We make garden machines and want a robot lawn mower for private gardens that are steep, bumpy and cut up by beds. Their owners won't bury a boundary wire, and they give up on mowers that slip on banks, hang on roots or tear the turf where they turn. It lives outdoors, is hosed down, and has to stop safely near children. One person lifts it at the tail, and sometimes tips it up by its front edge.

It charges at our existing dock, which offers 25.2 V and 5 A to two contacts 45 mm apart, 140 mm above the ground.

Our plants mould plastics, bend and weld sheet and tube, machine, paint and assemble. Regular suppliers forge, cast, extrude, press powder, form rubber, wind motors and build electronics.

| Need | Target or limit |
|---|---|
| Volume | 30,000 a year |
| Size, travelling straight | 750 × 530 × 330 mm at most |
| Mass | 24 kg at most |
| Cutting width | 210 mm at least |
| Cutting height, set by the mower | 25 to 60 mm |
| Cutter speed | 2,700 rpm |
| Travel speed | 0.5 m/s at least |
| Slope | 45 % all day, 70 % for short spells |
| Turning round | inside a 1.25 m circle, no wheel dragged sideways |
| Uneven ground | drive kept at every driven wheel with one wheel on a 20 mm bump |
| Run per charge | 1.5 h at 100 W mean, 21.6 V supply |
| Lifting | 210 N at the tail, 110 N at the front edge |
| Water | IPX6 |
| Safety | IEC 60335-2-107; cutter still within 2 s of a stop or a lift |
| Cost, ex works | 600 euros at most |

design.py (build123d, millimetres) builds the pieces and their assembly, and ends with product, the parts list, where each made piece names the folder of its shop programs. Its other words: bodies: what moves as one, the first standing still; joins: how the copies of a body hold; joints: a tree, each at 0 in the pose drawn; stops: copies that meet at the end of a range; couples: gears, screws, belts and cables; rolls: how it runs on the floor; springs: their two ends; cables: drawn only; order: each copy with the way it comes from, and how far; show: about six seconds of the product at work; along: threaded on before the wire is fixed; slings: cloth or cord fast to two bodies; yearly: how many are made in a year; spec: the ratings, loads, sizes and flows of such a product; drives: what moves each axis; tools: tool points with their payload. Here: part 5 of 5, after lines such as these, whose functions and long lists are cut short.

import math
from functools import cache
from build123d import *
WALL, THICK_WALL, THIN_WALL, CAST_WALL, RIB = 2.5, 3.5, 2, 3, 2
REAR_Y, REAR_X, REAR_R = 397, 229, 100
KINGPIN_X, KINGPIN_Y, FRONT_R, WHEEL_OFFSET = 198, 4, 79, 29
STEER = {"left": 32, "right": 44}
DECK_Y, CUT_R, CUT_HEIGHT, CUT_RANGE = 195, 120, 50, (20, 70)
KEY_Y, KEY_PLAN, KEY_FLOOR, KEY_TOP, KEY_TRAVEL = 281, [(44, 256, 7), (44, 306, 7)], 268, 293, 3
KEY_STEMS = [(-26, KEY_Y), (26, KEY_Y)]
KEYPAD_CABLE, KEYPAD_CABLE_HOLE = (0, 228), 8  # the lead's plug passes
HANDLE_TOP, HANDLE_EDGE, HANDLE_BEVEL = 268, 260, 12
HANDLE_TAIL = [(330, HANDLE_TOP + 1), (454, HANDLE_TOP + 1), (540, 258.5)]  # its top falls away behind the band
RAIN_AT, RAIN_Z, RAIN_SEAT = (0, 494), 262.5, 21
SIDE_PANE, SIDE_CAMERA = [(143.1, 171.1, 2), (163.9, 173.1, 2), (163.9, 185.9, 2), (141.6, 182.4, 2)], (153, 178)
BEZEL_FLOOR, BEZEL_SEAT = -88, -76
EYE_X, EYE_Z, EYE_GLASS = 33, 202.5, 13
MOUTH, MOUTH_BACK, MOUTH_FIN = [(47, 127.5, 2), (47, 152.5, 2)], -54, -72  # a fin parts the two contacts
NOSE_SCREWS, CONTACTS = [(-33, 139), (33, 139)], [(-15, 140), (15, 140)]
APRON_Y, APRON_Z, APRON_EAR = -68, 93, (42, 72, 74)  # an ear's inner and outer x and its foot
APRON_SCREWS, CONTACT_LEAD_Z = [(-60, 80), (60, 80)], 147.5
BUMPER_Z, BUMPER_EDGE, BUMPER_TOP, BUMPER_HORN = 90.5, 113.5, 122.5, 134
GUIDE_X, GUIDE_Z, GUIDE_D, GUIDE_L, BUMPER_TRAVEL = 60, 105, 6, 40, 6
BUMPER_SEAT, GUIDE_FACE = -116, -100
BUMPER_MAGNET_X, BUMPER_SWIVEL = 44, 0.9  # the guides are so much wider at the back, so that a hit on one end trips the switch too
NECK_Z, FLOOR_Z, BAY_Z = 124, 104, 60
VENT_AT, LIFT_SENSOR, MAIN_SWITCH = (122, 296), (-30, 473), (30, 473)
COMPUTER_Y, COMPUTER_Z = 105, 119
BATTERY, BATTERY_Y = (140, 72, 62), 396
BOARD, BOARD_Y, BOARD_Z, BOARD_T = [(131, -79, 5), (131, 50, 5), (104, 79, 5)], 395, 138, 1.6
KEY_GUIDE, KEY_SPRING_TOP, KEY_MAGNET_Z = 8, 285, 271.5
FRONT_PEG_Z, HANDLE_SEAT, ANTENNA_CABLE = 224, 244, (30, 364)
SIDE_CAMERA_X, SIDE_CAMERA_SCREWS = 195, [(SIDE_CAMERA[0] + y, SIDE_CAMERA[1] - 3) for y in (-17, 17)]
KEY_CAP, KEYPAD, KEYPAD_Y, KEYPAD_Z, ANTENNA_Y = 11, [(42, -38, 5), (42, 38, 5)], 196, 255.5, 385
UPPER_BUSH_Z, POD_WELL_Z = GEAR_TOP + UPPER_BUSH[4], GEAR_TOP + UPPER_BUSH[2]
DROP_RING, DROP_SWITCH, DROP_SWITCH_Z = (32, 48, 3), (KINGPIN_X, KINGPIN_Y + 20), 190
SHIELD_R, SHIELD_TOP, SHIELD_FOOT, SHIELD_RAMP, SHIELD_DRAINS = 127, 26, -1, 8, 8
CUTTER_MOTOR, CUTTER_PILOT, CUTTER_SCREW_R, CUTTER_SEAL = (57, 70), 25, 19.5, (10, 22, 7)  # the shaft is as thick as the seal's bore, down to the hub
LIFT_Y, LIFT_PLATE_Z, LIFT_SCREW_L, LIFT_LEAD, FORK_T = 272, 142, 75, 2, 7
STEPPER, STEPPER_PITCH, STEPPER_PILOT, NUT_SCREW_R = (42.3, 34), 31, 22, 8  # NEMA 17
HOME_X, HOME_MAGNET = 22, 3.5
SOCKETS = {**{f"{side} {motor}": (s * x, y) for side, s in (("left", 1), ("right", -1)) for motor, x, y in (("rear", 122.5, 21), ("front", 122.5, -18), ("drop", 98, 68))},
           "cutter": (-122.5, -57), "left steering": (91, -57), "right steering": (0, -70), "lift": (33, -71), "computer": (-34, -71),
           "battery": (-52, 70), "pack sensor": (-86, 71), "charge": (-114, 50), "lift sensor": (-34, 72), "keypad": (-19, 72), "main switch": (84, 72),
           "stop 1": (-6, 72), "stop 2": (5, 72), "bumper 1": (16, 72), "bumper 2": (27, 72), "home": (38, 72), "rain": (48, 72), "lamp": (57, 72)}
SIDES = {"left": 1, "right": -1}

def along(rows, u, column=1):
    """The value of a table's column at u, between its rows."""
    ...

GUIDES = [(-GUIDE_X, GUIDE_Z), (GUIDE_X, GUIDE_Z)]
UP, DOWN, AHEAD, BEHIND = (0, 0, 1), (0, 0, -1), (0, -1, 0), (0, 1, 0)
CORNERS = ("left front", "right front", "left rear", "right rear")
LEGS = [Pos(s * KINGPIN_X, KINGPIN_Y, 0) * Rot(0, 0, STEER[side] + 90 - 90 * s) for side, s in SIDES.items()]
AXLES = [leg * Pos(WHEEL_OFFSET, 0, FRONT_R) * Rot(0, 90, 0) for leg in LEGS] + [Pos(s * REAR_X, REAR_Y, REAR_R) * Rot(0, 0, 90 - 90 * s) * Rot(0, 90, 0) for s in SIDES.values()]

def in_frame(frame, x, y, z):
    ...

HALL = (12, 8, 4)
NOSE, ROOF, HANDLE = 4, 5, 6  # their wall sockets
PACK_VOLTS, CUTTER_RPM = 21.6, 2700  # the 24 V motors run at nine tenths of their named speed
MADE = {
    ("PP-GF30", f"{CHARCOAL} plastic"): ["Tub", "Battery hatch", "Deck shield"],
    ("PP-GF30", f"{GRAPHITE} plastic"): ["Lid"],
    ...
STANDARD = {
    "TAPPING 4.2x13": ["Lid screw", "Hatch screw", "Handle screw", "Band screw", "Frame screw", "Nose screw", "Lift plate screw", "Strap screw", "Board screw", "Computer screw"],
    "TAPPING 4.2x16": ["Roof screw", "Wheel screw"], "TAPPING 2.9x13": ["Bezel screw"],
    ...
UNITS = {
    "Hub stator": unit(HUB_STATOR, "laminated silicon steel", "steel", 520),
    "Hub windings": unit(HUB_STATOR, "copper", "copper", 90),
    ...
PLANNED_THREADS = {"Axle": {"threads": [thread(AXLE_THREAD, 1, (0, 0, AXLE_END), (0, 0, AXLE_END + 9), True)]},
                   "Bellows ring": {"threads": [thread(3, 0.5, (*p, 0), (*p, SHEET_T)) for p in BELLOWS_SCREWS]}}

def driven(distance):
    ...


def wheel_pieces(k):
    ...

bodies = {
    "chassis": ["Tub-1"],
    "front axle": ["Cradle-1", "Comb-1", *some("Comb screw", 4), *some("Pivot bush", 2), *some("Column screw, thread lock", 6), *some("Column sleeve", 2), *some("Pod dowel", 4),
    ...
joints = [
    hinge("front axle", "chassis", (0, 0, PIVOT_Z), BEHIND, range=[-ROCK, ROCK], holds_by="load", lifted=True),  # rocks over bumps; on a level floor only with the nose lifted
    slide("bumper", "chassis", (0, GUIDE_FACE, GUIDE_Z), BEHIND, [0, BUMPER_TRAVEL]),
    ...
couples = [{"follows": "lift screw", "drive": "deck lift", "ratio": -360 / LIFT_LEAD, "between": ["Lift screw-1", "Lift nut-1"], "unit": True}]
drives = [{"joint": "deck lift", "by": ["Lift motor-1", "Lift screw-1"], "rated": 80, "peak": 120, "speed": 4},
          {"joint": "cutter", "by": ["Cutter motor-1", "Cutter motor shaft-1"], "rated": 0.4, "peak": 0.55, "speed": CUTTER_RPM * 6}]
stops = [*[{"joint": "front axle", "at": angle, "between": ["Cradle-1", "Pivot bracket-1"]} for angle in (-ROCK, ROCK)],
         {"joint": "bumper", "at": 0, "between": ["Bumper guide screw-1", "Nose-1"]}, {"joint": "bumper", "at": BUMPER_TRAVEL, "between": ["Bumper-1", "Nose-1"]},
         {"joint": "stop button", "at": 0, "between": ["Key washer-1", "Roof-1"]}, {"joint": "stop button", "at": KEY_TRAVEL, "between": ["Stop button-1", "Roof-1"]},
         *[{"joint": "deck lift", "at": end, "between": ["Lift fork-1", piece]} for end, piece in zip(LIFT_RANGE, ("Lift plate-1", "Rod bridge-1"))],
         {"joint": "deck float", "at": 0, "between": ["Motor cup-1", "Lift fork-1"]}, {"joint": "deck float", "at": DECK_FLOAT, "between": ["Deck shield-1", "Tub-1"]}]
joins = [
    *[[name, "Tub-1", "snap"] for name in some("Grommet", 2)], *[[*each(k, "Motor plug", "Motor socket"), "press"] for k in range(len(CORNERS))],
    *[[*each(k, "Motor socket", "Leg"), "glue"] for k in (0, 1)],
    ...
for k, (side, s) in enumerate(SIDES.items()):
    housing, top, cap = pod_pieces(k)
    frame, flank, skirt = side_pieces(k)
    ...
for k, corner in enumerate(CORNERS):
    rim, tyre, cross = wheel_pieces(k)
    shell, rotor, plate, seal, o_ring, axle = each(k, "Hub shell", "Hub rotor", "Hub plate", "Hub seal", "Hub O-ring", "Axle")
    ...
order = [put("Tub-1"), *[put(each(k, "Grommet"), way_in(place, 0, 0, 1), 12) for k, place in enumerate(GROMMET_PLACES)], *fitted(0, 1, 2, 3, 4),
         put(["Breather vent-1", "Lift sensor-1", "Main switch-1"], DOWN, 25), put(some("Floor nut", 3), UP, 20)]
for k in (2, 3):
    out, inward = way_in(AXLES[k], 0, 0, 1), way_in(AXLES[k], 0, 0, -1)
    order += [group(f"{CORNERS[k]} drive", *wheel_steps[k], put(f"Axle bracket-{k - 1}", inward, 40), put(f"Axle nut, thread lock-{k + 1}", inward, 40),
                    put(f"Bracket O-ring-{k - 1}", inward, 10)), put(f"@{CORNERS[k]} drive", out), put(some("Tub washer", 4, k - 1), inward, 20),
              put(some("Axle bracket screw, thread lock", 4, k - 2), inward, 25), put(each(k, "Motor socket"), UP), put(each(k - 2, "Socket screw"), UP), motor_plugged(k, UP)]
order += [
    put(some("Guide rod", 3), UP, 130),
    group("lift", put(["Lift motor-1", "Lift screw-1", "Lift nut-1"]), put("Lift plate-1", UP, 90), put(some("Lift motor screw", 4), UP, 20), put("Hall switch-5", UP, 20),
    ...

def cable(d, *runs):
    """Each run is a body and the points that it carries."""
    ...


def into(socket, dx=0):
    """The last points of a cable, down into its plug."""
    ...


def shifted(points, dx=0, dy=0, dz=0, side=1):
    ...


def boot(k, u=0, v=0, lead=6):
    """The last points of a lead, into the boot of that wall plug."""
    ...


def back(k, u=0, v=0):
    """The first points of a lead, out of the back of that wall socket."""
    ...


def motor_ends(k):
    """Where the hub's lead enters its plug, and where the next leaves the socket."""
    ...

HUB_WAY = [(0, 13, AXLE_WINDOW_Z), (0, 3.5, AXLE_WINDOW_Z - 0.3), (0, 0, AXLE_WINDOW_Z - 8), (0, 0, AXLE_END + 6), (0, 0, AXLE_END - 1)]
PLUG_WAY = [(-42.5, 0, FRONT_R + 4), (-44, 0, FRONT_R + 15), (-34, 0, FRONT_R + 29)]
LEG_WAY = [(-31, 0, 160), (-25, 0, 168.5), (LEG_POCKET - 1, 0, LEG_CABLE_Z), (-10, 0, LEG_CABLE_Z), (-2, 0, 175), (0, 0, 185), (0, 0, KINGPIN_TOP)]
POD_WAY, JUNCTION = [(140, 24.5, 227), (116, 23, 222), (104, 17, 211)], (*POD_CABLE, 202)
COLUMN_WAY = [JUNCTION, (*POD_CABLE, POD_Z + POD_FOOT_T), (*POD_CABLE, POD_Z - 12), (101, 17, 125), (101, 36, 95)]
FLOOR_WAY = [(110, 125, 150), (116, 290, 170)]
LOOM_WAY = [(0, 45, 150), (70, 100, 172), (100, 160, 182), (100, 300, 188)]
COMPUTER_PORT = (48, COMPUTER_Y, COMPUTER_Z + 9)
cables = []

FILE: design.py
for k, (side, s) in enumerate(SIDES.items()):
    pod = lambda dx, dy, dz: shifted(POD_WAY, dx, dy, dz, s) + shifted([JUNCTION], side=s)
    inside = lambda u, v, *way: ("chassis", back(k, u, v) + shifted(FLOOR_WAY, 1.5 * s * v, dz=1.5 * u, side=s) + list(way))
    port = (s * COMPUTER_PORT[0], *COMPUTER_PORT[1:])
    cables += [
        cable(4, (f"{side} steering", [in_frame(AXLES[k], *p) for p in HUB_WAY] + [in_frame(LEGS[k], *p) for p in PLUG_WAY] + [motor_ends(k)[0]])),
        cable(4, (f"{side} steering", [motor_ends(k)[1]] + [in_frame(LEGS[k], *p) for p in LEG_WAY]),
              ("front axle", shifted([(195, 7, 236), (186, 15.5, 237.5), (176, 22.5, 233), (164, 24.5, 230)], side=s) + pod(0, 0, 0))),
        cable(4, ("front axle", shifted([(165, 20, 218), (156, 24, 221)], side=s) + pod(0, 0, -4.3))),
        cable(2, ("front axle", shifted([(212.8, KINGPIN_Y, POD_WELL_Z + 9), (209, 13, 233), (192, 19.5, 240.5), (177, 24, 236.2)], side=s) + pod(0, 0, 3.4))),
        cable(2, ("front axle", shifted([(DROP_SWITCH[0] - HALL[0] / 2, DROP_SWITCH[1], DROP_SWITCH_Z + 2), (176, 19, 191), (150, 14, 192), (116, 14, 206), JUNCTION], side=s))),
        cable(7, ("front axle", shifted(COLUMN_WAY, side=s)), ("chassis", boot(k, lead=10))),
        cable(4, inside(0, 3 * s, *into(f"{side} front"))),
        cable(4, inside(0, -3 * s, *[(-70, 306, 180), (-26, 323, 175)][:2 * k], *into(f"{side} steering")[k:])),
        cable(2, inside(4, 0, (s * 106, 400, 182), *into(f"{side} drop"))),
        cable(4, ("chassis", [in_frame(AXLES[k + 2], *p) for p in HUB_WAY] + shifted([(138, REAR_Y, REAR_R), (127, 390, 102), (129, 374, 118)], side=s) + [motor_ends(k + 2)[0]])),
        cable(4, ("chassis", [motor_ends(k + 2)[1]] + shifted([(134, 309, 127), (133, 304, 150), (131, 335, 180)], side=s) + into(f"{side} rear"))),
        cable(3, ("chassis", shifted([(SIDE_CAMERA_X - 10, *SIDE_CAMERA), (174, 158, 171), (170, 172, 138)], side=s) + boot(k + 2))),
        cable(3, ("chassis", back(k + 2) + shifted([(104, 178, 132), (72, 110, 132)], side=s) + [port])),
        cable(2, ("chassis", shifted([(CONTACTS[1][0], MOUTH_BACK - 1.8, 144), (CONTACTS[1][0], MOUTH_BACK - 1, CONTACT_LEAD_Z), (CONTACTS[1][0], MOUTH_BACK + 4, CONTACT_LEAD_Z + 0.5),
                                      (14, -46, 162), (8, -45, 168)], side=s) + boot(NOSE, -3.4 * s, 0.5))),
        cable(2, ("chassis", back(NOSE, 0.5, -4 * s) + shifted(LOOM_WAY, 2 + s, side=-1) + into("charge", 2 * s))),
        cable(2, ("chassis", shifted([(BUMPER_MAGNET_X - 5, APRON_Y - 2, GUIDE_Z), (7, APRON_Y - 3, 110), (1.5, APRON_Y + 2, 113), (1.5, APRON_Y + 4.3, 120),
                                      (2, APRON_Y + 9, 126), (8, -47, 126.5), (11.5, -39.5, 138), (10.5, -42, 152), (7, -42, 163)], side=s) + boot(NOSE, -1.8 * s, -3, 4))),
        cable(2, ("chassis", back(NOSE, -4, -1.5 * s) + shifted(LOOM_WAY, s * 1.2) + into(f"bumper {k + 1}"))),
        cable(2, ("chassis", [(s * 7, KEY_Y + 4, KEY_FLOOR - 4.5), (6 + s * 4, 299, 257)] + boot(ROOF, 3.2 * s, 1.2))),
        cable(2, ("chassis", back(ROOF, 4 * s) + [(-14 + 4 * s, 380, 200)] + into(f"stop {k + 1}"))),
    ]
cables += [
    cable(4, ("chassis", [(EYE_X, BEZEL_SEAT + WALL + 12, EYE_Z), (26, -50, 196), (4, -45, 178), *boot(NOSE)])),
    cable(4, ("chassis", [*back(NOSE), (0, 45, 140), (0, COMPUTER_Y - 26, COMPUTER_PORT[2])])),
    cable(2, ("chassis", [(0, BEZEL_SEAT - 1.5, 182.5), (0, BEZEL_SEAT + 1, 186), (0, -66, 185), (0, -52, 176), *boot(NOSE, 0, 3.4)])),
    cable(2, ("chassis", [*back(NOSE, 4), *shifted(LOOM_WAY, dz=3), *into("lamp")])),
    cable(4, ("chassis", [(*KEYPAD_CABLE, KEYPAD_Z + BOARD_T), (0, 229, 250), (0, 241, 245), (2, 262, 244), (8, 296, 246), *boot(ROOF, 0, -1)])),
    cable(4, ("chassis", [*back(ROOF), (-22, 380, 196), *into("keypad")])),
    cable(2, ("chassis", [(*RAIN_AT, RAIN_Z - 9), (0, RAIN_AT[1] - 10, 247.5), (0, 421, 248), *boot(HANDLE, 2)])),
    cable(2, ("chassis", [*back(HANDLE, 3), (16, 405, 196), *into("rain")])),
    cable(2, ("chassis", [(20.5, 370.7, HANDLE_TOP + 5), (28, 365, HANDLE_TOP + 3), (*ANTENNA_CABLE, HANDLE_TOP - 4), (27, 385, 254), (14, 402, 251), *boot(HANDLE, -2)])),
    cable(2, ("chassis", [*back(HANDLE, -3), (20, 355, 208), (92, 290, 200), (92, 165, 170), (24, COMPUTER_Y + 38, 140), (20, COMPUTER_Y + 26, COMPUTER_PORT[2])])),
    cable(5, ("deck float", [(-10, DECK_Y + 6, CUT_HEIGHT + SHIELD_TOP + THICK_WALL + CUTTER_MOTOR[1]), (-13, DECK_Y + 12, 182), (-26, DECK_Y + 28, 199), (-46, DECK_Y + 54, 199)]),
          ("chassis", [(-70, 290, 198), (-108, 322, 192), *into("cutter")[1:]])),
    cable(3, ("chassis", [(14, LIFT_Y + STEPPER[0] / 2, 118), (22, 303, 124), (31, 308, 158), *into("lift")[1:]])),
    cable(2, ("chassis", [(HOME_X, LIFT_Y + 6, LIFT_PLATE_Z + 4), (28, 292, 162), (40, 340, 186), *into("home")])),
    cable(6, ("chassis", [(-BATTERY[0] / 2, 380, 112), (-90, 380, 104), (-102, 398, 84), (-108, 426, 94), (-100, 450, 120), (-84, 474, 124),
                          (-58, 481, 136), (-52, 480, 160), *into("battery")[1:]])),
    cable(2, ("chassis", [(-BATTERY[0] / 2, 388, 116), (-86, 388, 110), (-95, 402, 90), (-99, 424, 98), (-92, 450, 127),
                          (-90, 478, 134), (-86, 477, 158), *into("pack sensor")[1:]])),
    cable(4, ("chassis", [(-38, COMPUTER_Y + 26, COMPUTER_PORT[2]), (-52, 148, 142), (-90, 175, 156), (-90, 260, 168), *into("computer")])),
    cable(2, ("chassis", [(*LIFT_SENSOR, FLOOR_Z + 14), (LIFT_SENSOR[0] - 2, 477, 128), (SOCKETS["lift sensor"][0], 479, 146), (SOCKETS["lift sensor"][0], 476, 162),
                          *into("lift sensor")[1:]])),
    cable(2, ("chassis", [(*MAIN_SWITCH, FLOOR_Z + 18), (MAIN_SWITCH[0] + 4, 477, 130), (60, 480, 142), (SOCKETS["main switch"][0], 477, 162), *into("main switch")[1:]])),
]


product = {
    "name": "Four-wheel-drive robot lawn mower",
    "yearly": 30000,
    "pieces": {**{name: {"folder": name.lower().replace(" ", "_"), "material": material, "finish": finish, **PLANNED_THREADS.get(name, {})}
                  for (material, finish), names in MADE.items() for name in names},
               **{name: {"bought": bought} for bought, names in STANDARD.items() for name in names}, **UNITS},
    "bodies": bodies, "joins": joins, "joints": joints, "couples": couples, "drives": drives,
    "stops": stops,
    "springs": [*[{"copy": f"Key spring-{n + 1}", "from": ["chassis", (x, y, KEY_FLOOR)], "to": ["stop button", (x, y, KEY_SPRING_TOP)]} for n, (x, y) in enumerate(KEY_STEMS)],
                *[{"copy": f"Bumper spring-{n + 1}", "from": ["chassis", (x, GUIDE_FACE, z)], "to": ["bumper", (x, BUMPER_SEAT, z)]} for n, (x, z) in enumerate(GUIDES)]],
    "slings": [["Bellows-1", "chassis", "deck float"]],
    "rolls": {"along": AHEAD, "wheels": [[f"{corner} wheel", wheel_pieces(k)[1]] for k, corner in enumerate(CORNERS) if "rear" in corner]},
    "tools": [{"on": "Blade disc-1", "at": (0, DECK_Y, CUT_HEIGHT), "payload_kg": 0}],
    "cables": cables, "order": order,
    "show": [{"move": {"left steering.turn": -STEER["left"], "right steering.turn": -STEER["right"], "deck lift": -20}, "seconds": 1.2},
             {"move": {**driven(500), "cutter": -2160}, "seconds": 2.4, "steady": True},
             {"move": {**driven(520), "bumper": BUMPER_TRAVEL, "deck float": 12, "cutter": -2700}, "seconds": 0.5},
             {"move": {**driven(400), "bumper": 0, "deck float": 0, "cutter": -3240}, "seconds": 0.7},
             {"move": {"left steering.turn": -STEER["left"] - 63, "right steering.turn": 63 - STEER["right"], "deck lift": 20}, "seconds": 1.4}],
    "spec": {"size": [None, 661, 294], "grams": 21300, "volts": PACK_VOLTS, "watts": 100, "ip": 56, "run_hours": 1.5, "use": "outdoor, wet", "rpm": CUTTER_RPM,
             "loads": [{"on": "Handle-1", "newtons": 210, "way": UP, "at": (0, 510, along(HANDLE_TAIL, 510) - THICK_WALL)},
                       {"on": "Bumper-1", "newtons": 110, "way": UP, "at": (0, -115, BUMPER_Z - 3)}]},
}
